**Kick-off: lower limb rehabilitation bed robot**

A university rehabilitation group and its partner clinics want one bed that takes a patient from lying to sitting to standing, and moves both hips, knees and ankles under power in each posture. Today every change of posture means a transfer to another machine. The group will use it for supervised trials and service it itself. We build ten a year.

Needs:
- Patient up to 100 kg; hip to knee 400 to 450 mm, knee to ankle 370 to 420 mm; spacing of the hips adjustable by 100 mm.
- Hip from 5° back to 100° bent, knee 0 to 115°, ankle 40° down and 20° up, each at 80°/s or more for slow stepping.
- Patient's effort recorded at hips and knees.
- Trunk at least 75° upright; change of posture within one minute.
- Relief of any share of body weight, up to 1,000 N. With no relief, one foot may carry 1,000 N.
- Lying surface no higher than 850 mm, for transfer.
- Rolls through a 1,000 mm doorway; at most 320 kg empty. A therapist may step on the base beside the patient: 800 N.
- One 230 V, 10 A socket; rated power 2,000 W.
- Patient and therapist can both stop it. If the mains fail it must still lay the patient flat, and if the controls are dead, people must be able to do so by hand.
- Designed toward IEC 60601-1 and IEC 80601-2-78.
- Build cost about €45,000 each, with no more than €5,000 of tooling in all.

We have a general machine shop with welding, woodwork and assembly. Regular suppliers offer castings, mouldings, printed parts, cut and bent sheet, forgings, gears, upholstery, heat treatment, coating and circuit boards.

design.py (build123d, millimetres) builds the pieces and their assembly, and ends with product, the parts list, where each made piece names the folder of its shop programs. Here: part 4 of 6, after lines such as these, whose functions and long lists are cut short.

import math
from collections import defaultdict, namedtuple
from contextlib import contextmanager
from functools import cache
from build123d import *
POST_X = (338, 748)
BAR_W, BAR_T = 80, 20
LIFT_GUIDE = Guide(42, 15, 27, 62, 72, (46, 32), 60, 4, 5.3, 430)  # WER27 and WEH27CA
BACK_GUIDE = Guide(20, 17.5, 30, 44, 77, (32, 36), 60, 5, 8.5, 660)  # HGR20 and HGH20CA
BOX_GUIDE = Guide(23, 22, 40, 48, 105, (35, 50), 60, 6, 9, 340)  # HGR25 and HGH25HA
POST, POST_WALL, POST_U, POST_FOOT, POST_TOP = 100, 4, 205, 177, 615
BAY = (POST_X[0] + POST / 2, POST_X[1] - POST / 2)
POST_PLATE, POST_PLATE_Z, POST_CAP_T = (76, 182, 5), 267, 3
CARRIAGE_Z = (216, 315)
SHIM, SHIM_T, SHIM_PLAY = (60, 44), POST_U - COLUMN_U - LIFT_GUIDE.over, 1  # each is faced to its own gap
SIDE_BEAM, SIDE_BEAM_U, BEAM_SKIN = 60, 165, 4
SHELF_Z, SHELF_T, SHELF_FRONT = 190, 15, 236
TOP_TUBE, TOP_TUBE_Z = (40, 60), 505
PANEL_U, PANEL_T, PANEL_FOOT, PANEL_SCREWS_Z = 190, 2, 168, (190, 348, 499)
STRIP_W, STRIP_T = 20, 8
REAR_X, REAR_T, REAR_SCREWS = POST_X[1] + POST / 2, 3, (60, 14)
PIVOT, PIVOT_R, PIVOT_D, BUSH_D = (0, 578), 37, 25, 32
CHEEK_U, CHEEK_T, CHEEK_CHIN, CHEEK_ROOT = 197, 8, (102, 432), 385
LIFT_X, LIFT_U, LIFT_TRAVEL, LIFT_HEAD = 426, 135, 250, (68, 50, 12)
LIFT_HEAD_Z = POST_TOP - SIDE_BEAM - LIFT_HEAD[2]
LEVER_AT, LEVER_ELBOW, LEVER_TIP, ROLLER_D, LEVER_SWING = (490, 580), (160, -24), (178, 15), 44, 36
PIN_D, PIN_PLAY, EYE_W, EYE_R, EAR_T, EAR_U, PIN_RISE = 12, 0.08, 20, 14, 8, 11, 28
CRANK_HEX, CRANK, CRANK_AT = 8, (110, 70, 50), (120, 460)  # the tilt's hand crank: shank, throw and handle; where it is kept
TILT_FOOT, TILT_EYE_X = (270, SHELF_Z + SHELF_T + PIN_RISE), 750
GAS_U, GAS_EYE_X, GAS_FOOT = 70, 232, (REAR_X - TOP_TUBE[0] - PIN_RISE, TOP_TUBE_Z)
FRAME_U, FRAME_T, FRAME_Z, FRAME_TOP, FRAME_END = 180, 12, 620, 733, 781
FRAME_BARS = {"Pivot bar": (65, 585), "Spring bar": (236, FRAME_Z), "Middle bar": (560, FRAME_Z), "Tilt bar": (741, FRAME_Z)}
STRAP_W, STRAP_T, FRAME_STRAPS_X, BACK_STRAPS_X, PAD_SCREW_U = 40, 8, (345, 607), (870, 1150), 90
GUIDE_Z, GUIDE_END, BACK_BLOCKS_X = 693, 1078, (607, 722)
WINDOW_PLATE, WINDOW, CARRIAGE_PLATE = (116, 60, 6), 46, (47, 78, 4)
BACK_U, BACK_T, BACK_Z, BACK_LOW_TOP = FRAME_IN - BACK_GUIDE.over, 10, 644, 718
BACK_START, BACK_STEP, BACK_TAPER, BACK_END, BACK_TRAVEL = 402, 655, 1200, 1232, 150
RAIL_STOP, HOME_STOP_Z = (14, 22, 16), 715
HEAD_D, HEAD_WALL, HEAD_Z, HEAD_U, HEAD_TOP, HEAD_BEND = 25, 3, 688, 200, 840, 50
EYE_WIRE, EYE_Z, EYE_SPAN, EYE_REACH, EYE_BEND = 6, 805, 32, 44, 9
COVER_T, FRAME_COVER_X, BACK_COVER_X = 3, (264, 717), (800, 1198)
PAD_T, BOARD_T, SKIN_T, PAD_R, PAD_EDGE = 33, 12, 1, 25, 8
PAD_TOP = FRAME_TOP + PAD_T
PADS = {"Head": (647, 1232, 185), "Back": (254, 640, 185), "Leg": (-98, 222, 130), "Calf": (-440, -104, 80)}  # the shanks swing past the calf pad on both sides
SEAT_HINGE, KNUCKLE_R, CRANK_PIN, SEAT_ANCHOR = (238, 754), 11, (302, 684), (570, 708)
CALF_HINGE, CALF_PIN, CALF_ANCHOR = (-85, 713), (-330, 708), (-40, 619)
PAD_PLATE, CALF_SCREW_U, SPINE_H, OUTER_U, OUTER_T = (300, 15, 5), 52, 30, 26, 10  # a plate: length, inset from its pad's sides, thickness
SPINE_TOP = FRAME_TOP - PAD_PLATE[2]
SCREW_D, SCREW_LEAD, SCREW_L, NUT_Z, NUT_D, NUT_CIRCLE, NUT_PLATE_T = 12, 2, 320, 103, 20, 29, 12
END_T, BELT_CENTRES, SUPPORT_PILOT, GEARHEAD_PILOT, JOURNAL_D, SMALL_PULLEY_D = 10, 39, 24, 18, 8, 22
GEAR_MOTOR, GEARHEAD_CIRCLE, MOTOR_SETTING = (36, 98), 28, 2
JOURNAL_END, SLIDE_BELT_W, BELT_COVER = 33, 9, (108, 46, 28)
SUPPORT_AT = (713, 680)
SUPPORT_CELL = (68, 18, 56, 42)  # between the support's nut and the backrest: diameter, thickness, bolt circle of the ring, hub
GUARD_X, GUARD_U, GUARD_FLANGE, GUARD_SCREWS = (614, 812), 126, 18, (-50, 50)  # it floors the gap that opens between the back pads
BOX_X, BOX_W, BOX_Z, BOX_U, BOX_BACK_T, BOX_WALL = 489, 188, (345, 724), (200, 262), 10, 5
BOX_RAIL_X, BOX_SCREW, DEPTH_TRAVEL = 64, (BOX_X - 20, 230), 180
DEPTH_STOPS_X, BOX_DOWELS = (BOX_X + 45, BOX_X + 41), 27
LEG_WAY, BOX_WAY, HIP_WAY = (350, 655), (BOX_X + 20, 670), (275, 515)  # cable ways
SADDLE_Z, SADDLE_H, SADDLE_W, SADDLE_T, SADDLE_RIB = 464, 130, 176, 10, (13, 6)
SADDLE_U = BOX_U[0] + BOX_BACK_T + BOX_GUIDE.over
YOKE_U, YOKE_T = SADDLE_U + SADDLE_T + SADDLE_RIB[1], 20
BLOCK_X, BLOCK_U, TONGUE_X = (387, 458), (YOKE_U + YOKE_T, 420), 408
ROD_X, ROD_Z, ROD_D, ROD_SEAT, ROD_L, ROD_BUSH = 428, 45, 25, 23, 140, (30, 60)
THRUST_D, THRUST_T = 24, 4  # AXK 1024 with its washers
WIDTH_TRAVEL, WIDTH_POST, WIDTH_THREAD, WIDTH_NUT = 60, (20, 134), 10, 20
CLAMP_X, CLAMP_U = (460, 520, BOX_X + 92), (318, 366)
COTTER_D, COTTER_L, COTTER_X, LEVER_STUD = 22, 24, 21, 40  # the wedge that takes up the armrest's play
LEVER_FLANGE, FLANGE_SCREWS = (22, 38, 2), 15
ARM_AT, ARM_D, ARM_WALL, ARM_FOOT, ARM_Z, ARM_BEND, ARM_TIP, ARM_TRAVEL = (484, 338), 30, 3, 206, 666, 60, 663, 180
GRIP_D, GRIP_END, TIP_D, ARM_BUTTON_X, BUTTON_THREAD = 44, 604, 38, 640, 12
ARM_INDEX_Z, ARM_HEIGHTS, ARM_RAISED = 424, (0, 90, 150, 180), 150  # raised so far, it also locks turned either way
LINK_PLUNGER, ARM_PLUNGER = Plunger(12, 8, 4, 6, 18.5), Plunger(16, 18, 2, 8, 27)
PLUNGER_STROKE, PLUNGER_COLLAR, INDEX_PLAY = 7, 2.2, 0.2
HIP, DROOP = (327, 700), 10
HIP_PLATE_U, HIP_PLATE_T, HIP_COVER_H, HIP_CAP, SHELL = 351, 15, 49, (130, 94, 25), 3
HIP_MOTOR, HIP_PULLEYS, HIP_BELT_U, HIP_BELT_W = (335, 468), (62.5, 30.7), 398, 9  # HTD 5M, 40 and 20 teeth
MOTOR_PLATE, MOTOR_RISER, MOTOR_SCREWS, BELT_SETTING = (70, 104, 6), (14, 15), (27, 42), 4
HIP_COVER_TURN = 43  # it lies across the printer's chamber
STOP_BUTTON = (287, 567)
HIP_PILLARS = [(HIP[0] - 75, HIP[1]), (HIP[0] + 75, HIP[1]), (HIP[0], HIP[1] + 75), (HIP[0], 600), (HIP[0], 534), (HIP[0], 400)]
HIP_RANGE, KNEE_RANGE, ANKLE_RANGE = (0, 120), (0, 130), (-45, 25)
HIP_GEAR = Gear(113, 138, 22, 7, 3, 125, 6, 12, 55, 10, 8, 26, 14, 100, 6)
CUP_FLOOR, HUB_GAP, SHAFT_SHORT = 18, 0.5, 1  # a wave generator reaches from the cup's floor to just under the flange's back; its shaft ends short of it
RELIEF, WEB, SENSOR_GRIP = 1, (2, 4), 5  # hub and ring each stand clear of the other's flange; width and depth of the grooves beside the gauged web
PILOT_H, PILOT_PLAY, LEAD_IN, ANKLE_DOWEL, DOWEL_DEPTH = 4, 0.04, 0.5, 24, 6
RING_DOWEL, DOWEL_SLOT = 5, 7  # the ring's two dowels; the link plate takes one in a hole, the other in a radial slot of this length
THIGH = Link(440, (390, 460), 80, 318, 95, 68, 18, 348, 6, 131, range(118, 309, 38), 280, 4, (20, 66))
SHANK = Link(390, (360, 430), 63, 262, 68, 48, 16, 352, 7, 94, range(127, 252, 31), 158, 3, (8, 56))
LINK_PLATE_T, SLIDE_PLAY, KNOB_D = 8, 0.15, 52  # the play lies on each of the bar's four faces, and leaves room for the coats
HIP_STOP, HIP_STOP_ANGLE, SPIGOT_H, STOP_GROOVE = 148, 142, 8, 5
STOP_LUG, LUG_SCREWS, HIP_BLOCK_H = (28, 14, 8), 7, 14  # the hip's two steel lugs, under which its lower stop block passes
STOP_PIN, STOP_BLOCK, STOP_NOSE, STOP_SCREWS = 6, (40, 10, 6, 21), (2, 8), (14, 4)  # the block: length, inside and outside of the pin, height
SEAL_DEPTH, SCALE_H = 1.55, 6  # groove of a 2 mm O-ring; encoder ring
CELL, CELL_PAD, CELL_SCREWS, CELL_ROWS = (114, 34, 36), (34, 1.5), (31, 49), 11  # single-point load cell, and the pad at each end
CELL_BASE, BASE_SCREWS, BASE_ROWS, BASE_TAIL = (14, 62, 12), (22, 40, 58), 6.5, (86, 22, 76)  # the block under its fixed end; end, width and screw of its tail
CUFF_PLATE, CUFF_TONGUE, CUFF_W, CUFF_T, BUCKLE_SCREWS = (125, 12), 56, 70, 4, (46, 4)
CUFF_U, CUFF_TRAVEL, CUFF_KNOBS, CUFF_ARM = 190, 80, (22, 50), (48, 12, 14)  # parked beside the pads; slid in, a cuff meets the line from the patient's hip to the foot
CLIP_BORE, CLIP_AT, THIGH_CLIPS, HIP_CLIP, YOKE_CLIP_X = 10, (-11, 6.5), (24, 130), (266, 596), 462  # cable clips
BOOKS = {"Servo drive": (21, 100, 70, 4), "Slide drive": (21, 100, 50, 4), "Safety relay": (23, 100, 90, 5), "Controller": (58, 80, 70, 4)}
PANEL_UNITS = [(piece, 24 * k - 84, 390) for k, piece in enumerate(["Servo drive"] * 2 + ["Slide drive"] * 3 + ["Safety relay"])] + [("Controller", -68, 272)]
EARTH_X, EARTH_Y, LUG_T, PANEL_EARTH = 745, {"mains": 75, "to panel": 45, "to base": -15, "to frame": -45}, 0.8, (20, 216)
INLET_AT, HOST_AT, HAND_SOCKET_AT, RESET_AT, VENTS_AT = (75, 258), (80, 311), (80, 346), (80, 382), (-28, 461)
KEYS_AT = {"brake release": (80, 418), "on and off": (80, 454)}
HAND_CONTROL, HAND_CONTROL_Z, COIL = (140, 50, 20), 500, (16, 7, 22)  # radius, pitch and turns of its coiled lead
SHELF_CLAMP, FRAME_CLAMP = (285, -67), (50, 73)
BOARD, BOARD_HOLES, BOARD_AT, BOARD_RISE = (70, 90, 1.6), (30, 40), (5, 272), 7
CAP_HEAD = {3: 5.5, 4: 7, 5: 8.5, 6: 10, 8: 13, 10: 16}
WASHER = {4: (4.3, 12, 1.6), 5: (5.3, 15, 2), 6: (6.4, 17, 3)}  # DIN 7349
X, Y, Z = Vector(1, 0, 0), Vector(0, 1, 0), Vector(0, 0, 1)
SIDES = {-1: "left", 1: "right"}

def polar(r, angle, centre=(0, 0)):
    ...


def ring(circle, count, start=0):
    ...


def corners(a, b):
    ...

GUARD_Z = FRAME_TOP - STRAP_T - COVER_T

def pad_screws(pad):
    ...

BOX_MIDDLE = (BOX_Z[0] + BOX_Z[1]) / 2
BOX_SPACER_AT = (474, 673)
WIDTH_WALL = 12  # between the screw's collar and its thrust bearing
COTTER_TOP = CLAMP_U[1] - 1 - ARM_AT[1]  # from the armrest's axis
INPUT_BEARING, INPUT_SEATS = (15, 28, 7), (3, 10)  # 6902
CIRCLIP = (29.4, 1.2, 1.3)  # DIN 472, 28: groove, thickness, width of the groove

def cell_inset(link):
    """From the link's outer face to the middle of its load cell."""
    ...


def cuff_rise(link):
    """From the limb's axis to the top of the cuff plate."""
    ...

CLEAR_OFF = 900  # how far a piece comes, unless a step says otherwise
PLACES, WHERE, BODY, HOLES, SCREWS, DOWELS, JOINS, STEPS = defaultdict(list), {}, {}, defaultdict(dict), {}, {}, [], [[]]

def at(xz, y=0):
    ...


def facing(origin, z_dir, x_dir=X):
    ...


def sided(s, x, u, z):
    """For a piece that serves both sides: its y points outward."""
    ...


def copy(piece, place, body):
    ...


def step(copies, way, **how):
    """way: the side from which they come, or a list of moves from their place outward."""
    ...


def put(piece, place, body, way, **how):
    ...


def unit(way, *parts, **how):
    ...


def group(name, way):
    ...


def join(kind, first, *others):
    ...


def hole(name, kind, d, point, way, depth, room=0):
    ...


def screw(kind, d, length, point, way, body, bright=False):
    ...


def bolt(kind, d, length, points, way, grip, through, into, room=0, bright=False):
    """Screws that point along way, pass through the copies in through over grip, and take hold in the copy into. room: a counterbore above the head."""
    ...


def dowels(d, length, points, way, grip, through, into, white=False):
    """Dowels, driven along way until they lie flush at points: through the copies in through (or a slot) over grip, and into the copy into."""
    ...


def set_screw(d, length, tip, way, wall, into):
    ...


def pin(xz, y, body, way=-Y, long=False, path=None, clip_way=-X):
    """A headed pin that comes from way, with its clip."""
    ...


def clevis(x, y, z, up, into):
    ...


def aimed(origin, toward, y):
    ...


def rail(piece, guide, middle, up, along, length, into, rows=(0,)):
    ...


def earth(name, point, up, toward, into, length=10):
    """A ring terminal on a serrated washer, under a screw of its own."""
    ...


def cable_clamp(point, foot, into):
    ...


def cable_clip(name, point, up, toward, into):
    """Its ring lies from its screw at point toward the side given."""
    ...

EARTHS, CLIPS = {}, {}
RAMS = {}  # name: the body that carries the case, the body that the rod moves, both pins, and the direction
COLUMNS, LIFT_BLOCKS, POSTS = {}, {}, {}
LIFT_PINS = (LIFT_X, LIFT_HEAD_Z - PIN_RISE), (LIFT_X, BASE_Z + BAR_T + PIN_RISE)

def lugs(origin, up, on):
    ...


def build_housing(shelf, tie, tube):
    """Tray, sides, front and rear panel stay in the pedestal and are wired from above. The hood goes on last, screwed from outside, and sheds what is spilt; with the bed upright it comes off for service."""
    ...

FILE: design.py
def build_pedestal():
    body, middle, beams, strips, cheeks = "pedestal", sum(BAY) / 2, {}, {}, {}
    with group("pedestal weldment", Z):  # MIG fillets
        shelf = put("Shelf", Pos((SHELF_FRONT + BAY[0] + 2) / 2, 0, SHELF_Z), body, None)
        lugs(at((TILT_FOOT[0], SHELF_Z + SHELF_T)), Z, shelf)
        tie = put("Tie bar", Pos(POST_X[1] - 1, 0, SHELF_Z), body, X)
        with group("top tube", X):
            tube = put("Top tube", Pos(REAR_X - TOP_TUBE[0] / 2, 0, TOP_TUBE_Z), body, None)
            for s in SIDES:
                lugs(Vector(REAR_X - TOP_TUBE[0], s * GAS_U, TOP_TUBE_Z), -X, tube)
        for s in SIDES:
            front, rear = (put(piece, facing((x, s * (POST_U - POST / 2), POST_FOOT), Z, X * s), body, Y * s) for x, piece in zip(POST_X, ("Post", "Mirrored post")[::s]))
            for x, post in zip(POST_X, (front, rear)):
                POSTS[x, s] = post
                join("weld", put("Post cap", Pos(x, s * (POST_U - POST / 2), POST_TOP - POST_CAP_T), body, Z), post)
            with group(f"{SIDES[s]} side beam", Z):
                beams[s] = put("Side beam", facing((middle - s * (BAY[1] - middle), s * SIDE_BEAM_U, POST_TOP - SIDE_BEAM / 2), Z, X * s), body, None)
                head = put("Lift head", Pos(BAY[0] + LIFT_HEAD[0] / 2, s * LIFT_U, LIFT_HEAD_Z), body, -Z)
                join("weld", head, beams[s])
                lugs(Vector(LIFT_X, s * LIFT_U, LIFT_HEAD_Z), -Z, head)
            cheeks[s] = put("Cheek", Pos(0, s * (CHEEK_U - CHEEK_T / 2), 0), body, -X)
            for x in (BAY[0] + STRIP_W / 2, BAY[1] - STRIP_W / 2):
                strips[x, s] = put("Panel strip", Pos(x, s * (PANEL_U - STRIP_T / 2), 0), body, Y * s)
                join("weld", strips[x, s], front if x < middle else rear)
            join("weld", front, shelf, beams[s], head, cheeks[s])
            join("weld", rear, tie, tube, beams[s])
    for (x, s), post in POSTS.items():
        w, h, t = POST_PLATE
        shims = step([copy("Carriage shim", sided(s, x, POST_U - SHIM_T / 2, z), body) for z in CARRIAGE_Z], Y * s, travel=60)
        plate = put("Post plate", facing((x, s * (POST_U + t / 2), POST_PLATE_Z), Z, X * s), body, [Y * s * 30, Z * 600])
        for z, shim in zip(CARRIAGE_Z, shims):
            across, along = LIFT_GUIDE.holes
            bolt("Button", 6, 16, [Vector(x + a * across / 2, s * (POST_U + t), z + b * along / 2) for a in (-1, 0, 1) for b in (-1, 1)], -Y * s, t + SHIM_T, [plate, shim], LIFT_BLOCKS[x, s, z], bright=True)
        bolt("Sunk", 5, 10, [Vector(x + a, s * (POST_U + t), z + b) for z in CARRIAGE_Z for a, b in corners(18, 30)], -Y * s, t, [plate], post, bright=True)
    for s in SIDES:
        pin(LIFT_PINS[0], s * LIFT_U, body, Y * s, clip_way=X)
    build_housing(shelf, tie, tube)
    cable_clamp(Vector(*SHELF_CLAMP, SHELF_Z + SHELF_T), -X, shelf)
    join("magnet", put("Hand crank", Pos(at(CRANK_AT, CHEEK_U - CHEEK_T - 10)), body, -X), cheeks[1])
    face = SIDE_BEAM_U - SIDE_BEAM / 2
    place = facing(at(LEVER_AT, face), -Y)
    hub = unit(Z, ("Landing hub", place, body), ("Landing lever", place, "landing lever"), ("Landing roller", place * Pos(*LEVER_TIP, 22.5), "landing lever"))[0]
    bolt("Button", 4, 8, [at(LEVER_AT, face - 4) + Vector(-28, 0, a) for a in (-10, 10)], Y, 4, [hub], beams[1])
    eye_z = FRAME_Z - PIN_RISE
    for s, side in SIDES.items():
        case, rod, way = aimed((GAS_EYE_X, eye_z), GAS_FOOT, s * GAS_U)
        unit(Z, ("Gas spring", case, f"{side} gas spring"), ("Gas rod", rod, f"{side} gas rod"))
        pin(GAS_FOOT, s * GAS_U, body, -Y * s, path=[-Y * s * 48, Z * 400], clip_way=Z)
        RAMS[f"{side} gas"] = "frame", body, at((GAS_EYE_X, eye_z), s * GAS_U), at(GAS_FOOT, s * GAS_U), way
    case, rod, way = aimed(TILT_FOOT, (TILT_EYE_X, eye_z), 0)
    unit([Z * 60, -X * CLEAR_OFF], ("Tilt actuator", case, "tilt actuator"), ("Tilt stage", case, "tilt stage"), ("Tilt rod", rod, "tilt rod"))
    pin(TILT_FOOT, 0, body)
    RAMS["tilt"] = body, "frame", at(TILT_FOOT), at((TILT_EYE_X, eye_z)), way
    return cheeks, strips, tube


def build_rear_panel(tie, tube):
    body, face = "pedestal", REAR_X + REAR_T
    with group("rear panel", X):
        panel = put("Rear panel", Pos(REAR_X, 0, 0), body, None)
        for piece, y, z in PANEL_UNITS:
            name, span = put(piece, facing((REAR_X, y, z), -X, Z), body, -X), BOOKS[piece][1] / 2 + 5
            bolt("Cap", 3, 5, [Vector(REAR_X - 2, y, z + a) for a in (-span, span)], X, 2, [name], panel, bright=True)
        seats = [Vector(REAR_X, BOARD_AT[0] + a, BOARD_AT[1] + b) for a, b in corners(*BOARD_HOLES)]
        step([copy("Board spacer", facing(seat, -X, Y), body) for seat in seats], -X)
        put("Interface board", facing((REAR_X - BOARD_RISE, *BOARD_AT), -X, -Y), body, -X)
        bolt("Cap", 3, 12, [seat - X * (BOARD_RISE + BOARD[2]) for seat in seats], X, BOARD_RISE + BOARD[2], [], panel, bright=True)
        inlet = put("Mains inlet", facing((face, *INLET_AT), X, Z), body, X)
        bolt("Cap", 3, 6, [Vector(face + 3, *INLET_AT) + Z * k * 29 for k in SIDES], -X, 3, [inlet], panel)
        for y, z in (HOST_AT, HAND_SOCKET_AT):
            bolt("Sunk", 3, 6, [Vector(face + 3, y + 9.5 * s, z + 12 * s) for s in SIDES], -X, 3, [put("Host socket", facing((face, y, z), X, Z), body, X)], panel)
        for piece, spot in (("Reset button", RESET_AT), *(("Key switch", spot) for spot in KEYS_AT.values())):
            place = facing((face, *spot), X, Z)
            put(piece, place, body, X)
            put("Stop nut", place * Pos(0, 0, -REAR_T - 5), body, -X)
        stud = Vector(REAR_X, *PANEL_EARTH)
        hole(panel, "Button", 5, stud + X * REAR_T, -X, REAR_T)
        step([screw("Button", 5, 10, stud + X * REAR_T, -X, body, True)], X)
        put("Lock washer", facing(stud, -X, Y), body, -X)
        EARTHS["panel"] = put("Earth lug", facing(stud - X * LUG_T, -X, Y), body, -X)
        put("Earth nut", facing(stud - X * 2 * LUG_T, -X, Z), body, -X)
    bolt("Button", 4, 10, [Vector(face, s * REAR_SCREWS[0], SHELF_Z + SHELF_T / 2) for s in SIDES], -X, REAR_T, [panel], tie, bright=True)
    bolt("Button", 4, 8, [Vector(face, s * REAR_SCREWS[0], TOP_TUBE_Z - REAR_SCREWS[1]) for s in SIDES], -X, REAR_T, [panel], tube, bright=True)


def close_pedestal(tube):
    body = "pedestal"
    cover = put("Rear cover", Pos(REAR_X, 0, 0), body, X)
    bolt("Button", 4, 8, [Vector(REAR_X + REAR_T, s * REAR_SCREWS[0], TOP_TUBE_Z + REAR_SCREWS[1]) for s in SIDES], -X, REAR_T, [cover], tube, bright=True)
    join("magnet", put("Hand control", facing((REAR_X, POST_U - POST / 2, HAND_CONTROL_Z), X, Z), body, X), POSTS[POST_X[1], 1])


def side_panels(strips):
    for s in SIDES:
        panel = put("Side panel", Pos(sum(BAY) / 2, s * (PANEL_U + PANEL_T / 2), (POST_TOP - SIDE_BEAM - 1 + PANEL_FOOT) / 2), "pedestal", [Y * s * 40, Z * 600])
        for (x, side), strip in strips.items():
            if side == s:
                bolt("Button", 4, 8, [Vector(x, s * (PANEL_U + PANEL_T), z) for z in PANEL_SCREWS_Z], -Y * s, PANEL_T, [panel], strip)


def screw_drive(name, origin, along, across, plate, carried):
    """Lead screw, gear motor and belt on an end plate whose face lies at origin; gives the nut."""
    fixed, third, motor = BODY[plate], along.cross(across), origin + across * BELT_CENTRES
    bearing, _, nut = unit(along, ("Screw bearing", facing(origin, along, across), fixed), ("Lead screw", facing(origin, along, third), f"{name} screw"), ("Lead nut", facing(origin + along * NUT_Z, along, across), carried))
    case, _ = unit(along, ("Gear motor", facing(motor, along, across), fixed), ("Gear motor shaft", facing(motor, along, third), f"{name} motor"))
    for centre, circle, through, into in ((origin, 35, [plate], bearing), (motor, GEARHEAD_CIRCLE, [], case)):
        bolt("Cap", 3, 16, [centre - along * END_T + across * a + third * b for a, b in ring(circle, 4, 45)], along, END_T, through, into)
    wheels = [put("Slide pulley", facing(motor - along * JOURNAL_END, along, third), f"{name} motor", -along)]
    put("Slide belt", facing(origin - along * (JOURNAL_END - 1.2), along, across), fixed, -along)
    wheels.append(put("Screw pulley", facing(origin - along * JOURNAL_END, along, third), f"{name} screw", -along))
    for centre, wheel in zip((motor, origin), wheels):
        set_screw(3, 5, centre - along * 17.8 + third * (JOURNAL_D / 2 - 1), -third, 6, wheel)
    middle = (origin + motor) / 2 - along * END_T
    cover = put("Belt cover", facing(middle, -along, across), fixed, -along)
    bolt("Cap", 4, 30, [middle - along * 21.5 + across * a for a in (-47, 47)], along, 21.5, [cover], plate, room=BELT_COVER[2] - 21, bright=True)
    SLIDES[name] = fixed, origin, motor, along
    return nut


def rail_stop(point, out, lengthwise, into):
    """An end stop that stands on the face at point."""
    t = RAIL_STOP[2]
    name = put("Rail stop", facing(point + out * t / 2, lengthwise, out.cross(lengthwise)), BODY[into], out)
    bolt("Button", 5, 25, [point + out * t], -out, t, [name], into)
    return name


def nut_screws(origin, along, across, plate, nut, room=0):
    bolt("Cap", 4, 20, [origin + along * (NUT_Z + NUT_PLATE_T) + across * a + along.cross(across) * b for a, b in ring(NUT_CIRCLE, 4)], -along, NUT_PLATE_T, [plate], nut, room)


SLIDES, STOPS = {}, []

def pad(kind, x, body, carriers, grip):
    """Board, foam and skin, screwed from below through the carriers: one for all screws, or one for each pair."""
    points, nuts = [Vector(x + a, b, FRAME_TOP) for a, b in pad_screws(kind)], []
    with group(f"{body} pad", Z):
        board = put(f"{kind} board", Pos(x, 0, FRAME_TOP), body, None)
        nuts = step([copy("Tee nut", Pos(point + Z * BOARD_T), body) for point in points], Z)
        foam = put(f"{kind} foam", Pos(x, 0, FRAME_TOP + BOARD_T), body, Z)
        skin = put(f"{kind} skin", Pos(x, 0, FRAME_TOP), body, Z)
        join("press", board, *nuts)
        join("glue", board, foam, skin)  # the skin is also turned under and stapled
    for k, point in enumerate(points):
        hole(carriers[k * len(carriers) // len(points)], "Button", 6, point - Z * grip, Z, grip)
    step([screw("Button", 6, 20 if grip > 6 else 16, point - Z * grip, Z, body, True) for point in points], -Z)
    return skin


def straps(piece, places, u, sides):
    names = [put(piece, Pos(x, 0, FRAME_TOP - STRAP_T), BODY[sides[1]], Z) for x in places]
    for s in SIDES:
        for x, name in zip(places, names):
            bolt("Sunk", 4, 20, [Vector(x + a, s * u, FRAME_TOP) for a in (-11, 11)], -Z, STRAP_T, [name], sides[s], bright=True)
    return names


def build_backrest():
    body, middle, carriages, bar_x = "backrest", BACK_U - BACK_T / 2, {}, SUPPORT_AT[0] + NUT_Z + SUPPORT_CELL[1]
    with group("backrest", X):
        nut_bar = put("Nut bar", Pos(bar_x, 0, SUPPORT_AT[1]), body, None)
        sides = {s: put("Backrest side", Pos(0, s * middle, 0), body, Y * s) for s in SIDES}
        for s in SIDES:
            bolt("Button", 5, 25, [Vector(bar_x + NUT_PLATE_T / 2, s * BACK_U, z) for z in (656, 672, 716)], -Y * s, BACK_T, [sides[s]], nut_bar, bright=True)
            rail("Backrest rail", BACK_GUIDE, Vector(GUIDE_END - BACK_GUIDE.length / 2, s * BACK_U, GUIDE_Z), Y * s, X, 16, sides[s])
            for x in BACK_BLOCKS_X:
                carriages[x, s] = put("Backrest carriage", facing((x, s * BACK_U, GUIDE_Z), X, (Y * s).cross(X)), "frame", X)
            for x in (GUIDE_END + RAIL_STOP[0] / 2, GUIDE_END - BACK_GUIDE.length - RAIL_STOP[0] / 2):
                rail_stop(Vector(x, s * BACK_U, GUIDE_Z), Y * s, Z, sides[s])
            home = rail_stop(Vector(BACK_BLOCKS_X[1] + (BACK_GUIDE.block_l + RAIL_STOP[0]) / 2, s * BACK_U, HOME_STOP_Z), Y * s, Z, sides[s])
            STOPS.append({"joint": "support", "at": 0, "between": [carriages[BACK_BLOCKS_X[1], s], home]})
        pad("Head", sum(PADS["Head"][:2]) / 2, body, straps("Backrest strap", BACK_STRAPS_X, middle, sides), STRAP_T)
        cover = put("Backrest cover", Pos(sum(BACK_COVER_X) / 2, 0, BACK_Z - COVER_T), body, -Z)
        for s in SIDES:
            bolt("Button", 4, 12, [Vector(sum(BACK_COVER_X) / 2 + a, s * middle, BACK_Z - COVER_T) for a in (-185, 0, 185)], Z, COVER_T, [cover], sides[s], bright=True)
    return nut_bar, sides, carriages


def build_head_rail(sides):
    body, middle = "backrest", BACK_U - BACK_T / 2
    with group("head rail", X):
        tube = put("Head rail", Pos(BACK_END, 0, HEAD_Z), body, None)
        for s in SIDES:
            join("weld", put("Harness eye", Pos(BACK_END, s * HEAD_U, EYE_Z), body, -X), tube)  # TIG
    for s in SIDES:
        join("glue", put("Post plug", Pos(BACK_END, s * HEAD_U, HEAD_TOP), body, Z), tube)
        cap = put("Rail clamp", Pos(BACK_END, s * middle, HEAD_Z), body, X)
        bolt("Cap", 5, 25, [Vector(BACK_END + 12, s * middle, HEAD_Z + a) for a in (-21, 21)], -X, 12.5, [cap], sides[s], bright=True)
        bolt("Cap", 5, 45, [Vector(BACK_END + 20, s * middle, HEAD_Z)], -X, 20 + HEAD_D / 2, [cap, tube], sides[s], bright=True)


def spacers(piece, xz, u, body, way):
    step([copy(piece, facing(at(xz, s * (u + 0.2)), Y * s), body) for s in SIDES], way)


def rest(body, bar, u, places, kind):
    """Seat or calf rest: two bars under a plate, and a pad."""
    x = sum(PADS[kind][:2]) / 2
    plate = put(f"{bar} plate", Pos(x, 0, SPINE_TOP), body, None)
    for s in SIDES:
        bolt("Sunk", 5, 16, [Vector(a, s * u, FRAME_TOP) for a in places], -Z, PAD_PLATE[2], [plate], put(f"{bar} bar", Pos(0, s * u, 0), body, -Z), bright=True)
    return pad(kind, x, body, [plate], PAD_PLATE[2])


def build_frame():
    body = "frame"
    sides = {1: put("Frame side", Pos(0, FRAME_U - FRAME_T / 2, 0), body, None)}
    bars = {piece: put(piece, Pos(x, 0, z), body, -Y) for piece, (x, z) in FRAME_BARS.items()}
    sides[-1] = put("Frame side", Pos(0, FRAME_T / 2 - FRAME_U, 0), body, -Y)
    for s in SIDES:
        out, face = Y * s, s * FRAME_U
        join("press", put("Tilt bush", facing(at(PIVOT, face), out), body, out), sides[s])
        for piece, (x, z) in FRAME_BARS.items():
            bolt("Button", 8, 30, [Vector(x + a, face, z + BAR_T / 2) for a in (-22, 22)], -out, FRAME_T, [sides[s]], bars[piece], bright=True)
        put("Grommet", facing(at(LEG_WAY, face - s * FRAME_T / 2), out), body, out)
        plate = put("Window plate", Pos(BACK_BLOCKS_X[1], face + s * WINDOW_PLATE[2] / 2, GUIDE_Z), body, out)
        bolt("Button", 4, 16, [Vector(BACK_BLOCKS_X[1] + a, face + s * WINDOW_PLATE[2], GUIDE_Z + b) for a in (-50, -32, 32, 50) for b in (-22, 0, 22)], -out, WINDOW_PLATE[2], [plate], sides[s])
        u = s * (OUTER_U + OUTER_T / 2)
        beam = put("Seat beam", Pos(0, u, 0), body, Z)
        for piece in ("Spring bar", "Middle bar"):
            bolt("Sunk", 6, 35, [Vector(FRAME_BARS[piece][0] + a, u, FRAME_Z) for a in (-4, 30)], Z, BAR_T, [bars[piece]], beam)
        x, z = FRAME_BARS["Pivot bar"]
        ear = put("Anchor ear", Pos(0, s * (EAR_U + EAR_T / 2), 0), body, Z)
        bolt("Cap", 5, 35, [Vector(x + a, s * (EAR_U + EAR_T / 2), z) for a in (-28, 28)], Z, BAR_T, [bars["Pivot bar"]], ear)
        clevis(GAS_EYE_X, s * GAS_U, FRAME_Z, -Z, bars["Spring bar"])
    x, z = FRAME_BARS["Pivot bar"]
    bolt("Cap", 5, 30, [Vector(x + a, -120, z + BAR_T) for a in (-22, 22)], -Z, BAR_T, [bars["Pivot bar"]], put("Tilt pointer", Pos(0, -120, 0), body, -Z))
    clevis(TILT_EYE_X, 0, FRAME_Z, -Z, bars["Tilt bar"])
    clamps = [Vector(FRAME_CLAMP[0], s * FRAME_CLAMP[1], z + BAR_T) for s in SIDES]
    for point in clamps:
        cable_clamp(point, X, bars["Pivot bar"])
    earth("frame", Vector(x + 25, -FRAME_CLAMP[1], z + BAR_T), Z, X, bars["Pivot bar"])
    with group("support drive", Z):
        plate = put("Support plate", facing(at(SUPPORT_AT) - X * END_T / 2, X, Y), body, None)
        nut = screw_drive("support", at(SUPPORT_AT), X, Y, plate, "backrest")
        cell = put("Support cell", facing(at(SUPPORT_AT) + X * NUT_Z, X, Y), "backrest", X)
        nut_screws(at(SUPPORT_AT), X, Y, cell, nut, SUPPORT_CELL[1] - NUT_PLATE_T)
    bolt("Sunk", 5, 30, [Vector(SUPPORT_AT[0] - END_T / 2, y, FRAME_Z) for y in range(-48, 49, 24)], Z, BAR_T, [bars["Tilt bar"]], plate)
    guard = put("Screw guard", facing((sum(GUARD_X) / 2, 0, GUARD_Z), Z, Y), body, Z)
    bolt("Button", 4, 12, [Vector(SUPPORT_AT[0] - END_T / 2, y, GUARD_Z + COVER_T) for y in GUARD_SCREWS], -Z, COVER_T, [guard], plate, bright=True)
    nut_bar, back_sides, carriages = build_backrest()
    for (x, s), carriage in carriages.items():
        (across, along), t, plates = BACK_GUIDE.holes, CARRIAGE_PLATE[2] * (x == BACK_BLOCKS_X[0]), []
        face = Vector(x, s * (FRAME_U + t), GUIDE_Z)
        if t:
            plates.append(put("Carriage plate", Pos(face - Y * s * t / 2 - Z * across / 2), body, Y * s))
            bolt("Button", 5, 12, [face + Vector(k * along / 2, 0, -1.5 * across) for k in SIDES], -Y * s, t, plates, sides[s])
        bolt("Button", 5, 16 + t, [face + at(p) for p in corners(along / 2, across / 2)], -Y * s, FRAME_T + t, [*plates, sides[s]], carriage)
    bolt("Cap", 5, 20, [WHERE[nut_bar].position + Vector(NUT_PLATE_T, *p) for p in ring(SUPPORT_CELL[2], 4, 45)], -X, NUT_PLATE_T, [nut_bar], cell)
    build_head_rail(back_sides)
    with group("seat", Z):
        skin = rest("seat", "Seat", EAR_U + EAR_T / 2, (-45, 62, 170), "Leg")
        join("sew", put("Seat strap", Pos(0, 0, PAD_TOP), "seat", Z), skin)  # its ends are also held by the pad's screws
        case, rod, way = aimed(SEAT_ANCHOR, CRANK_PIN, 0)
        unit(X, ("Seat actuator", case, "seat actuator"), ("Seat rod", rod, "seat rod"))
        pin(CRANK_PIN, 0, "seat", clip_way=-Z)
        RAMS["seat"] = body, "seat", at(SEAT_ANCHOR), at(CRANK_PIN), way
    spacers("Hinge spacer", SEAT_HINGE, EAR_U + EAR_T, body, Z)
    pin(SEAT_HINGE, 0, body, long=True, clip_way=Z)
    spacers("Eye spacer", SEAT_ANCHOR, EYE_W / 2, body, Z)
    pin(SEAT_ANCHOR, 0, body, long=True, path=[-Y * 82, Z * 200], clip_way=Z)
    with group("calf rest", -X):
        rest("calf rest", "Calf", OUTER_U + OUTER_T / 2, (-135, -220, -300), "Calf")
    spacers("Hinge spacer", CALF_HINGE, EAR_U + EAR_T, "calf rest", -Z)
    pin(CALF_HINGE, 0, "calf rest", long=True, clip_way=-Z)
    case, rod, way = aimed(CALF_ANCHOR, CALF_PIN, 0)
    unit(-Z, ("Calf actuator", case, "calf actuator"), ("Calf rod", rod, "calf rod"))
    RAMS["calf"] = body, "calf rest", at(CALF_ANCHOR), at(CALF_PIN), way
    pin(CALF_ANCHOR, 0, body, clip_way=-Z)
    spacers("Eye spacer", CALF_PIN, EYE_W / 2, "calf rest", -Z)
    pin(CALF_PIN, 0, "calf rest", long=True, clip_way=-Z)
    carriers = straps("Frame strap", FRAME_STRAPS_X, FRAME_U - FRAME_T / 2, sides)
    bolt("Button", 4, 10, [Vector(GUARD_X[0] + 7, y, GUARD_Z) for y in GUARD_SCREWS], Z, COVER_T, [guard], carriers[1], bright=True)
    skin = pad("Back", sum(PADS["Back"][:2]) / 2, body, carriers, STRAP_T)
    join("glue", put("Safety edge", Pos(PADS["Back"][1], 0, FRAME_TOP), body, Z), skin)
    cover = put("Frame cover", Pos(sum(FRAME_COVER_X) / 2, 0, FRAME_Z - COVER_T), body, -Z)
    for x, piece in ((FRAME_COVER_X[0] + 7, "Spring bar"), (FRAME_BARS["Middle bar"][0], "Middle bar"), (FRAME_COVER_X[1] - 8, "Tilt bar")):
        bolt("Button", 4, 12, [Vector(x, s * 80, FRAME_Z - COVER_T) for s in SIDES], Z, COVER_T, [cover], bars[piece], bright=True)
    return sides


def build_side_box(s, frame_side):
    body, side, out, inner = "frame", SIDES[s], Y * s, BOX_U[0] + BOX_BACK_T
    carried, origin = f"{side} carriage", Vector(BOX_SCREW[0], s * BOX_SCREW[1], BOX_Z[0] + END_T)
    spacer = put("Box spacer", Pos(at(BOX_SPACER_AT, s * (FRAME_U + BOX_U[0]) / 2)), body, out)
    back = put("Box back", sided(s, BOX_X, BOX_U[0] + BOX_BACK_T / 2, BOX_MIDDLE), body, out)
    bolt("Sunk", 8, 40, [at(BOX_SPACER_AT, s * inner) + at(p) for p in corners(31, 27)], -out, inner - FRAME_U, [back, spacer], frame_side)
    dowels(8, 40, [at(BOX_SPACER_AT, s * inner) + Z * k * BOX_DOWELS for k in SIDES], -out, inner - FRAME_U, [back, spacer], frame_side)
    carriages = {}
    for k in SIDES:
        x = BOX_X + k * BOX_RAIL_X
        rail("Depth rail", BOX_GUIDE, Vector(x, s * inner, BOX_MIDDLE), out, Z, 20, back)
        carriages[k] = put("Depth carriage", facing((x, s * inner, SADDLE_Z), Z, X * s), carried, -Z)
    reach = BOX_GUIDE.block_l / 2
    for x, z, lengthwise, end in ((DEPTH_STOPS_X[0], -reach - RAIL_STOP[1] / 2, Z, 0), (DEPTH_STOPS_X[1], reach + RAIL_STOP[0] / 2, X, DEPTH_TRAVEL)):
        STOPS.append({"joint": f"{side} depth", "at": end, "between": [carriages[1], rail_stop(Vector(x, s * inner, SADDLE_Z + end + z), out, lengthwise, back)]})
    with group(f"{side} depth drive", -Z):
        foot = put("Box foot", sided(s, *BOX_SCREW, BOX_Z[0] + END_T / 2), body, None)
        nut = screw_drive(f"{side} depth", origin, Z, X, foot, carried)
        nut_block = put("Nut block", sided(s, *BOX_SCREW, SADDLE_Z), carried, Z)
        nut_screws(origin, Z, X, nut_block, nut)
    lid = put("Box lid", sided(s, *BOX_SCREW, BOX_Z[1] - END_T / 2), body, Z)
    for z, plate, way in ((BOX_Z[0], foot, Z), (BOX_Z[1], lid, -Z)):
        bolt("Button", 5, 20, [Vector(BOX_X + a, s * (BOX_U[0] + BOX_BACK_T / 2), z) for a in (-80, 80)], way, END_T, [plate], back, bright=True)
    for k in SIDES:
        wall = put("Box wall", facing((BOX_X + k * (BOX_W - BOX_WALL) / 2, s * BOX_U[0], BOX_MIDDLE), Z * (k * s), X * k), body, [X * k * 20, out * 400])
        bolt("Sunk", 3, 12, [Vector(BOX_X + k * BOX_W / 2, s * (BOX_U[0] + BOX_BACK_T / 2), BOX_MIDDLE + a) for a in (-120, 0, 120)], -X * k, BOX_WALL, [wall], back, bright=True)
    saddle = put("Saddle", sided(s, BOX_X, SADDLE_U, SADDLE_Z), carried, out)
    across, along = BOX_GUIDE.holes
    for k in SIDES:
        bolt("Sunk", 6, 16, [Vector(BOX_X + k * (BOX_RAIL_X - across / 2), s * (SADDLE_U + SADDLE_T), SADDLE_Z + b * along / 2) for b in SIDES], -out, SADDLE_T, [saddle], carriages[k])
    bolt("Sunk", 5, 16, [Vector(BOX_SCREW[0] + a, s * (SADDLE_U + SADDLE_T), SADDLE_Z) for a in (-12, 12)], -out, SADDLE_T, [saddle], nut_block)
    cover = put("Box cover", Pos(BOX_X, s * (BOX_U[1] + PANEL_T / 2), BOX_MIDDLE), body, out)
    for z, plate in ((BOX_Z[0] + END_T / 2, foot), (BOX_Z[1] - END_T / 2, lid)):
        bolt("Button", 3, 8, [Vector(BOX_X + a, s * (BOX_U[1] + PANEL_T), z) for a in (-70, 70)], -out, PANEL_T, [cover], plate, bright=True)
    with group(f"{side} yoke", out):
        yoke = put("Yoke", sided(s, BOX_X, YOKE_U, SADDLE_Z), carried, None)
        join("press", yoke, *step([copy(piece, facing((ROD_X, s * YOKE_U, SADDLE_Z + z), out), carried) for piece, z in (("Width rod", -ROD_Z), ("Width post", 0), ("Width rod", ROD_Z))], out))
        cable_clip(f"{side} yoke", Vector(YOKE_CLIP_X, s * (YOKE_U + YOKE_T / 2), SADDLE_Z - SADDLE_H / 2), -Z, out, yoke)
    u = YOKE_U + YOKE_T - 7
    bolt("Cap", 6, 35, [Vector(BOX_X - BOX_RAIL_X - across / 2, s * u, SADDLE_Z + b * along / 2) for b in SIDES], -out, u - SADDLE_U, [yoke, saddle], carriages[-1], room=8)
    return saddle, yoke, carriages[1]


def build_armrest(s, saddle, yoke, carriage):
    side, out, carried, u = SIDES[s], Y * s, BODY[yoke], CLAMP_U[0] - 10
    with group(f"{side} armrest", out):
        arm, body = Pos(ARM_AT[0], s * ARM_AT[1], ARM_Z), f"{side} armrest"
        clamp = put("Arm clamp", sided(s, ARM_AT[0], BLOCK_U[0], SADDLE_Z), carried, None)
        with group(f"{side} arm tube", Z):
            tube = put("Armrest", facing(arm.position, Z), body, None)
            join("press", tube, put("Armrest grip", arm, body, None, along=tube))
            put("Armrest tip", facing((GRIP_END, s * ARM_AT[1], ARM_Z), X, Z), body, X)
            button = Vector(ARM_BUTTON_X, s * ARM_AT[1], ARM_Z)
            hole(tube, "Tap", BUTTON_THREAD, button + Z * ARM_D / 2, -Z, ARM_WALL)
            put("Armrest button", Pos(button + Z * TIP_D / 2), body, Z)
            join("press", tube, put("Armrest plug", facing((ARM_TIP, s * ARM_AT[1], ARM_Z), X, Y), body, X))
        join("press", tube, put("Lead bush", Pos(ARM_AT[0], s * ARM_AT[1], ARM_FOOT), body, -Z))
        bolt("Cap", 3, 4, [Vector(ARM_AT[0] + ARM_D / 2, s * ARM_AT[1], SADDLE_Z - SADDLE_H / 2 - ARM_TRAVEL - CAP_HEAD[3] / 2)], -X, 0, [], tube, bright=True)  # end stop
        seat = Vector(CLAMP_X[1], s * ARM_AT[1], ARM_INDEX_Z)  # the plunger's pin carries the patient's push; the cotter takes up its play
        hole(clamp, "Tap", ARM_PLUNGER.thread, seat, -X, ARM_PLUNGER.grip)
        unit(X, ("Arm plunger", facing(seat, X, Z), carried), ("Arm knob", facing(seat + X * PLUNGER_COLLAR, X, Z), f"{side} arm knob"))
    across, along = BOX_GUIDE.holes
    bolt("Cap", 6, 65, [Vector(BOX_X + BOX_RAIL_X + across / 2, s * u, SADDLE_Z + b * along / 2) for b in SIDES], -out, u - SADDLE_U, [clamp, yoke, saddle], carriage, room=11)
    bolt("Cap", 6, 35, [Vector(BOX_X + BOX_RAIL_X + across / 2, s * u, SADDLE_Z + b * 52) for b in SIDES], -out, u - BLOCK_U[0], [clamp], yoke, room=11)
    floor = Vector(ARM_AT[0] + COTTER_X, s * ARM_AT[1], SADDLE_Z)
    hole(clamp, "Tap", 8, floor, -out, LEVER_STUD - COTTER_TOP)
    put("Cotter", facing(floor + out * COTTER_TOP, out), carried, out)
    face = floor + out * (CLAMP_U[1] - ARM_AT[1])
    bolt("Button", 3, 8, [face + out * LEVER_FLANGE[2] + Z * k * FLANGE_SCREWS for k in SIDES], -out, LEVER_FLANGE[2], [put("Lever flange", facing(face, out), carried, out)], clamp, bright=True)
    put("Clamp lever", facing(floor + out * COTTER_TOP, out, at(polar(1, 25))), carried, out)


DISTAL = Vector(-math.cos(math.radians(DROOP)), 0, -math.sin(math.radians(DROOP)))
FRONT = Y.cross(DISTAL)
KNEE = at(HIP) + DISTAL * THIGH.length
ANKLE = KNEE + DISTAL * SHANK.length


def on_limb(s, centre, u, down=0, front=0):
    return centre + Y * (s * u) + DISTAL * down + FRONT * front


def around(s, centre, u, circle, count, start=0):
    return [on_limb(s, centre, u, *p) for p in ring(circle, count, start)]


def gear_unit(s, joint, gear, centre, seat, x_dir, fixed, moved):
    """The strain wave unit of a joint, with its O-ring; its flange lies at seat."""
    out, face = Y * s, on_limb(s, centre, seat - gear.neck)
    place = facing(face, out, x_dir)
    case, output, _ = unit(out, (f"{joint} gear case", place, fixed), (f"{joint} gear output", facing(face, out, DISTAL), moved), (f"{joint} wave generator", place, f"{SIDES[s]} {joint.lower()} input"))
    put(f"{joint} seal", facing(on_limb(s, centre, seat + gear.t + gear.boss - SEAL_DEPTH / 2), out), fixed, out)
    join("glue", put(f"{joint} scale", place, moved, -out), output)
    return case, output


def end_screw(s, gear, centre, seat, shaft):
    """Draws a wave generator against the shoulder of its shaft."""
    d, out = gear.end_screw, Y * s
    t = WASHER[d][2]
    point = on_limb(s, centre, seat - gear.neck + CUP_FLOOR - t)
    put(f"Washer M{d}", facing(point, out), BODY[shaft], -out)
    bolt("Cap", d, 12, [point], out, t + SHAFT_SHORT, [], shaft)


def output_encoder(s, centre, u, gear, radial, into):
    origin, across = on_limb(s, centre, u) + radial * (gear.pilot / 2 + 0.5), Y.cross(radial)
    name = put("Output encoder", facing(origin, -Y * s, radial), BODY[into], -Y * s)
    bolt("Sunk", 3, 12, [origin - Y * (s * 6) + radial * 6 + across * a for a in (-7, 7)], Y * s, 6, [name], into)


def build_link(s, name, link, centre, u, sensor, size, gear, output, stop_pin, stop_at):
    """Torque sensor, link plate and channel of a thigh or shank."""
    out, body, t, circle = Y * s, f"{SIDES[s]} {name.lower()}", size.t, size.circle
    cell = put(sensor, facing(on_limb(s, centre, u), out, DISTAL), body, -out)
    dowels(size.dowel, t + 4, [on_limb(s, centre, u + RELIEF, size.dowel_at)], out, t - RELIEF, [cell], output)
    bolt("Cap", gear.out_screw, 16, around(s, centre, u + t - SENSOR_GRIP, gear.out_circle, gear.out_count, 180 / gear.out_count), out, SENSOR_GRIP, [cell], output, room=t - SENSOR_GRIP)
    root, radial = on_limb(s, centre, u - LINK_PLATE_T, *stop_at), (DISTAL * stop_at[0] + FRONT * stop_at[1]).normalized()
    with group(f"{body} plate", -out):
        plate = put(f"{name} plate", facing(on_limb(s, centre, u), DISTAL.cross(out), DISTAL), body, None)
        support = put("Hip stop block" if link is THIGH else "Stop block", facing(root + out * LINK_PLATE_T, out, radial), body, out)
        join("press", put(stop_pin, facing(root, out), body, -out), plate, support)
        bolt("Sunk", 5, 16, [root + Y.cross(radial) * k * STOP_SCREWS[0] - radial * STOP_SCREWS[1] for k in SIDES], out, LINK_PLATE_T, [plate], support)
    for point, through in zip(around(s, centre, u - LINK_PLATE_T, circle, 2), ([], [plate])):  # the first stands in the plate's slot
        dowels(RING_DOWEL, LINK_PLATE_T + DOWEL_DEPTH, [point], out, LINK_PLATE_T, through, cell)
    bolt("Sunk", 6, 16, around(s, centre, u - LINK_PLATE_T, circle, 6, 30), out, LINK_PLATE_T, [plate], cell)
    channel = put(f"{name} channel", facing(on_limb(s, centre, u - LINK_PLATE_T), DISTAL.cross(out), DISTAL), body, -out)
    row = round((link.width + link.bar_w) / 4)
    bolt("Sunk", link.row_screw, 16, [on_limb(s, centre, u, x, k * row) for x in link.rows for k in SIDES], -out, LINK_PLATE_T, [plate], channel)
    depth = link.bar_t + link.floor
    bolt("Button", link.row_screw + 1, 30, [on_limb(s, centre, u - LINK_PLATE_T - depth, x, k * row) for x in link.roots for k in SIDES], out, depth, [channel], plate)
    for down in THIGH_CLIPS if link is THIGH else ():
        cable_clip(f"{body} {down}", on_limb(s, centre, u - LINK_PLATE_T - depth, down), -out, -FRONT, channel)
    build_cuff(s, name, link, centre, u, channel)
    return plate


def build_cuff(s, name, link, centre, u, channel):
    """A load cell on the link's edge carries a plate, on which the cuff's arm slides in toward the patient's leg."""
    out, body, slider, inset = Y * s, BODY[channel], f"{BODY[channel]} cuff", cell_inset(link)
    spot = lambda u, front, down=0: on_limb(s, centre, u, link.cuff + down, front)
    upright = lambda point: facing(point, FRONT, out.cross(FRONT))
    edge, top, t = link.width / 2, cuff_rise(link), CUFF_PLATE[1]
    lengthwise, foot, sunk = lambda front: facing(spot(u - inset, front), FRONT, DISTAL), edge + CELL_BASE[2], 10
    base = put("Cell base", lengthwise(edge), body, FRONT)
    bolt("Sunk", 5, 20, [spot(u - inset + k * BASE_ROWS, foot, -a) for a in BASE_SCREWS for k in SIDES] + [spot(u - inset, foot, -BASE_TAIL[2])], -FRONT, CELL_BASE[2], [base], channel, bright=True)
    load_cell, grip = put("Load cell", lengthwise(foot), body, FRONT), CELL[2] - sunk
    bolt("Cap", 6, 35, [spot(u - inset + k * CELL_ROWS, foot + grip, -a) for a in CELL_SCREWS for k in SIDES], -FRONT, grip, [load_cell], base, room=sunk)
    carrier = put(f"{name} cuff plate", facing(spot(u - inset, top - t / 2), DISTAL.cross(out), DISTAL), body, FRONT)
    bolt("Button", 6, 25, [spot(u - inset + k * CELL_ROWS, top, a) for a in CELL_SCREWS for k in SIDES], -FRONT, t, [carrier], load_cell, bright=True)
    strap = put("Cuff strap", upright(spot(u + 1, top - t)), body, out)
    bolt("Button", 4, 20, [spot(u + BUCKLE_SCREWS[1], top, k * BUCKLE_SCREWS[0]) for k in SIDES], -FRONT, t, [carrier], strap, bright=True)
    if link is SHANK:
        join("sew", put("Strap end", facing(spot(u + 6, top - t), FRONT, DISTAL), body, out), strap)
    with group(slider, [FRONT * 2, -out * 300]):
        arm = put("Cuff arm", upright(spot(CUFF_U, top)), slider, None)
        bolt("Button", 5, 25, [spot(CUFF_U, top + CUFF_ARM[1], k * 12) for k in SIDES], -FRONT, CUFF_ARM[1], [arm], put(f"{name} cuff", upright(spot(CUFF_U, 0)), slider, -FRONT), bright=True)
    for reach in CUFF_KNOBS:
        hole(carrier, "Tap", 6, spot(CUFF_U + reach, top), -FRONT, t)
        knob = put("Cuff knob", upright(spot(CUFF_U + reach, top + CUFF_ARM[1])), body, FRONT)
    CUFFS[slider] = body, spot(CUFF_U + reach, top), -out, [knob, arm]


CUFFS = {}


def build_head(s, name, joint, link, head, gear, centre, seat, plate, moved):
    """The sliding bar of a link, with the drive of the joint that it carries."""
    out, side, fixed = Y * s, SIDES[s], f"{SIDES[s]} {name.lower()} end"
    bar = put(f"{name} bar", facing(on_limb(s, centre, seat), DISTAL.cross(out), DISTAL), fixed, DISTAL)
    knob_at = on_limb(s, centre, seat + SLIDE_PLAY + LINK_PLATE_T, link.knob - link.length)
    hole(plate, "Tap", LINK_PLUNGER.thread, knob_at, -out, LINK_PLATE_T)
    unit(out, ("Link plunger", facing(knob_at, out), BODY[plate]), ("Link knob", facing(knob_at + out * PLUNGER_COLLAR, out), f"{BODY[plate]} knob"))
    case, output = gear_unit(s, joint, gear, centre, seat, DISTAL, fixed, moved)
    shared, case_screws = head.circle == gear.circle, lambda grip: around(s, centre, seat + grip, gear.circle, gear.count, 180 / gear.count)
    if not shared:
        bolt("Cap", gear.screw, 2 * gear.t, case_screws(gear.t), -out, gear.t, [case], bar)
    face, rotor = seat + head.height, f"{side} {joint.lower()} input"
    axial, away = lambda u, x_dir=DISTAL: facing(on_limb(s, centre, u), out, x_dir), FRONT if joint == "Knee" else DISTAL  # the cables come from the other side
    with group(f"{side} {joint.lower()} motor", out):
        adapter = put(f"{joint} adapter", axial(seat), fixed, None)
        put(f"{joint} seal", axial(face - SEAL_DEPTH / 2), fixed, out)
        back, shaft = unit(out, (f"{joint} stator", axial(face), fixed), (f"{joint} rotor", axial(face), rotor))
        floor, top = head.height - gear.t - gear.boss, face + head.motor_l
        bolt("Sunk", gear.screw - 1, 12, around(s, centre, face - floor, head.motor_circle, 4, 45), out, floor, [adapter], back)
        brake, _ = unit(out, (f"{joint} brake", axial(top), fixed), ("Brake disc" if joint == "Knee" else "Ankle brake disc", axial(top), rotor))
        bolt("Sunk", 3, 20, around(s, centre, top + head.brake[1], head.brake[2], 3), -out, head.brake[1], [brake], back)
        bolt("Cap", 3, 20, around(s, centre, top + head.drive[1], head.drive[2], 4, 45), -out, head.drive[1], [put(f"{joint} drive", axial(top, away), fixed, out)], back)
        top += head.brake[1]
        bolt("Sunk", 3, 10, around(s, centre, top + 6, 24, 2, 90), -out, 6, [put("Motor encoder", axial(top), fixed, out)], brake)
    if shared:
        grip = head.height - gear.screw - 0.5
        bolt("Cap", gear.screw, 25, case_screws(grip), -out, grip, [adapter, case], bar, room=gear.screw + 1)
    else:
        bolt("Sunk", 3, 30, around(s, centre, face, head.circle, 4, 45), -out, head.height, [adapter], bar, bright=True)
    end_screw(s, gear, centre, seat, shaft)
    cap = put(f"{joint} cap", axial(face, away), fixed, out)
    wall = (head.cap[0] - head.spigot) / 2 - 2.5
    for point in around(s, centre, face + SPIGOT_H / 2, head.spigot + 2 * wall, 4):
        bolt("Button", 3, 4 * round((wall + 5) / 4), [point], (on_limb(s, centre, face + SPIGOT_H / 2) - point).normalized(), wall, [cap], adapter, room=4)
    output_encoder(s, centre, seat + SLIDE_PLAY - link.bar_t, gear, -DISTAL, bar)
    return output


def build_hip(s):
    side, out, centre, gear = SIDES[s], Y * s, at(HIP), HIP_GEAR
    body, shaft_body, motor_body, seat = f"{side} hip", f"{side} hip input", f"{side} hip motor", HIP_PLATE_U + HIP_PLATE_T
    axial = lambda u, way=out, xz=HIP, x_dir=X: facing(at(xz, s * u), way, x_dir)
    plate = put("Hip plate", Pos(at(HIP, s * (seat - HIP_PLATE_T / 2))), body, None)
    case, output = gear_unit(s, "Hip", gear, centre, seat, X, body, f"{side} thigh")
    top, rim = seat + gear.t + gear.boss, HIP_BELT_U + HIP_BELT_W + 2
    with group(f"{side} hip input", out):
        housing = put("Input housing", axial(top), body, None)
        rings = [unit(-out, ("Bearing outer", axial(top + z), body), ("Bearing inner", axial(top + z), shaft_body)) for z in INPUT_SEATS[::-1]]
        join("snap", put("Circlip", axial(top + INPUT_SEATS[0] - CIRCLIP[1]), body, -out), housing)
        shaft = put("Input shaft", axial(top), shaft_body, -out)
        for outer, inner in rings:
            join("press", outer, housing)
            join("press", inner, shaft)
        set_screw(4, 16, at(HIP, s * (rim - 1 - HIP_BELT_W / 2)) + X * (gear.bore / 2 - 1), -X, HIP_PULLEYS[0] / 2 - 6, put("Hip pulley", axial(rim, -out), shaft_body, out))
    bolt("Cap", gear.screw, 30, [at(p, s * (top + 8)) + centre for p in ring(gear.circle, gear.count, 180 / gear.count)], -out, top + 8 - seat, [housing, case], plate)
    end_screw(s, gear, centre, seat, shaft)
    flange, rows = seat + MOTOR_RISER[1], [MOTOR_SCREWS[1] * k for k in SIDES]
    risers = step([copy("Motor riser", Pos(at(HIP_MOTOR, s * (seat + MOTOR_RISER[1] / 2)) + Z * z), body) for z in rows], out)
    carrier, face = put("Motor plate", Pos(at(HIP_MOTOR, s * (flange + MOTOR_PLATE[2] / 2))), body, out), at(HIP_MOTOR, s * (flange + MOTOR_PLATE[2]))
    for z, riser in zip(rows, risers):
        bolt("Cap", 5, 30, [face + Vector(k * MOTOR_SCREWS[0], 0, z) for k in SIDES], -out, MOTOR_RISER[1] + MOTOR_PLATE[2], [carrier, riser], plate)
    up = (centre - at(HIP_MOTOR)).normalized()
    motor, _ = unit(-out, ("Hip motor", axial(flange, out, HIP_MOTOR), body), ("Hip rotor", axial(flange, out, HIP_MOTOR, up), motor_body))
    bolt("Cap", 5, 16, [face + at(p) for p in ring(70, 4, 45)], -out, MOTOR_PLATE[2], [carrier], motor)
    put("Hip belt", axial(HIP_BELT_U + 1.2, x_dir=-up), body, out)
    set_screw(4, 6, at(HIP_MOTOR, s * (rim - 1 - HIP_BELT_W / 2)) + up * (gear.bore / 2 - 1), -up, HIP_PULLEYS[1] / 2 - 6, put("Motor pulley", axial(rim, -out, HIP_MOTOR, up), motor_body, out))
    cable_clip(f"{side} hip", at(HIP_CLIP, s * HIP_PLATE_U), -out, -X, plate)
    output_encoder(s, centre, HIP_PLATE_U, gear, Z, plate)
    beyond = 1 + math.degrees(math.asin((STOP_LUG[0] + STOP_PIN) / HIP_STOP))  # the pin meets a lug 1 degree past each end of the range
    for angle in (HIP_RANGE[0] - beyond, HIP_RANGE[1] + beyond):
        radial = at(polar(1, 180 + DROOP + HIP_STOP_ANGLE - angle))
        foot = at(HIP, s * HIP_PLATE_U) + radial * (HIP_STOP / 2 - 1)
        name = put("Stop lug", facing(foot, -out, radial), body, -out)
        bolt("Sunk", 5, 20, [foot - out * STOP_LUG[2] + Y.cross(radial) * k * LUG_SCREWS for k in SIDES], out, STOP_LUG[2], [name], plate, bright=True)
    with group(f"{side} hip block", X):
        hip_block = put("Hip block", sided(s, ROD_X, BLOCK_U[0], SADDLE_Z), body, None)
        join("press", hip_block, *step([copy("Width bush", facing((ROD_X, s * BLOCK_U[0], SADDLE_Z + k * ROD_Z), out), body) for k in SIDES], -out))
        spindle = put("Width screw", facing((ROD_X, s * (BLOCK_U[1] - WIDTH_WALL), SADDLE_Z), out), f"{side} width screw", -out)
        stacked = lambda u: axial(BLOCK_U[1] + u, out, (ROD_X, SADDLE_Z))
        unit(out, ("Thrust washer", stacked(0), body), ("Thrust cage", stacked(THRUST_T / 2), f"{side} width screw"))
        knob = put("Width knob", stacked(THRUST_T + 0.1), f"{side} width screw", out)
        cross = Vector(ROD_X + WIDTH_THREAD / 2 + 6, s * (BLOCK_U[1] + THRUST_T + 12), SADDLE_Z)
        hole(knob, "Cap", 4, cross, -X, 8, 20)
        bolt("Cap", 4, 14, [cross], -X, 6, [], spindle, room=20)  # cross screw
    bolt("Cap", 8, 30, [Vector((BLOCK_X[0] + TONGUE_X) / 2, s * HIP_PLATE_U, SADDLE_Z + z) for z in (-ROD_Z, 0, ROD_Z)], out, HIP_PLATE_T, [plate], hip_block)
    with group(f"{side} hip cover", out):
        cover = put(f"{side.capitalize()} hip cover", facing(at(HIP, s * seat), out, -X * s) * Rot(0, 0, s * HIP_COVER_TURN), body, None)
        place = axial(seat + HIP_COVER_H, out, STOP_BUTTON)
        unit(out, ("Stop switch", place, body), ("Stop mushroom", place, body))
        put("Stop nut", place * Pos(0, 0, -SHELL - 5), body, -out)
    bolt("Cap", 4, 55, [at(p, s * (seat + HIP_COVER_H - 4.5)) for p in HIP_PILLARS], -out, HIP_COVER_H - 4.5, [cover], plate, room=6, bright=True)
    return output, hip_block
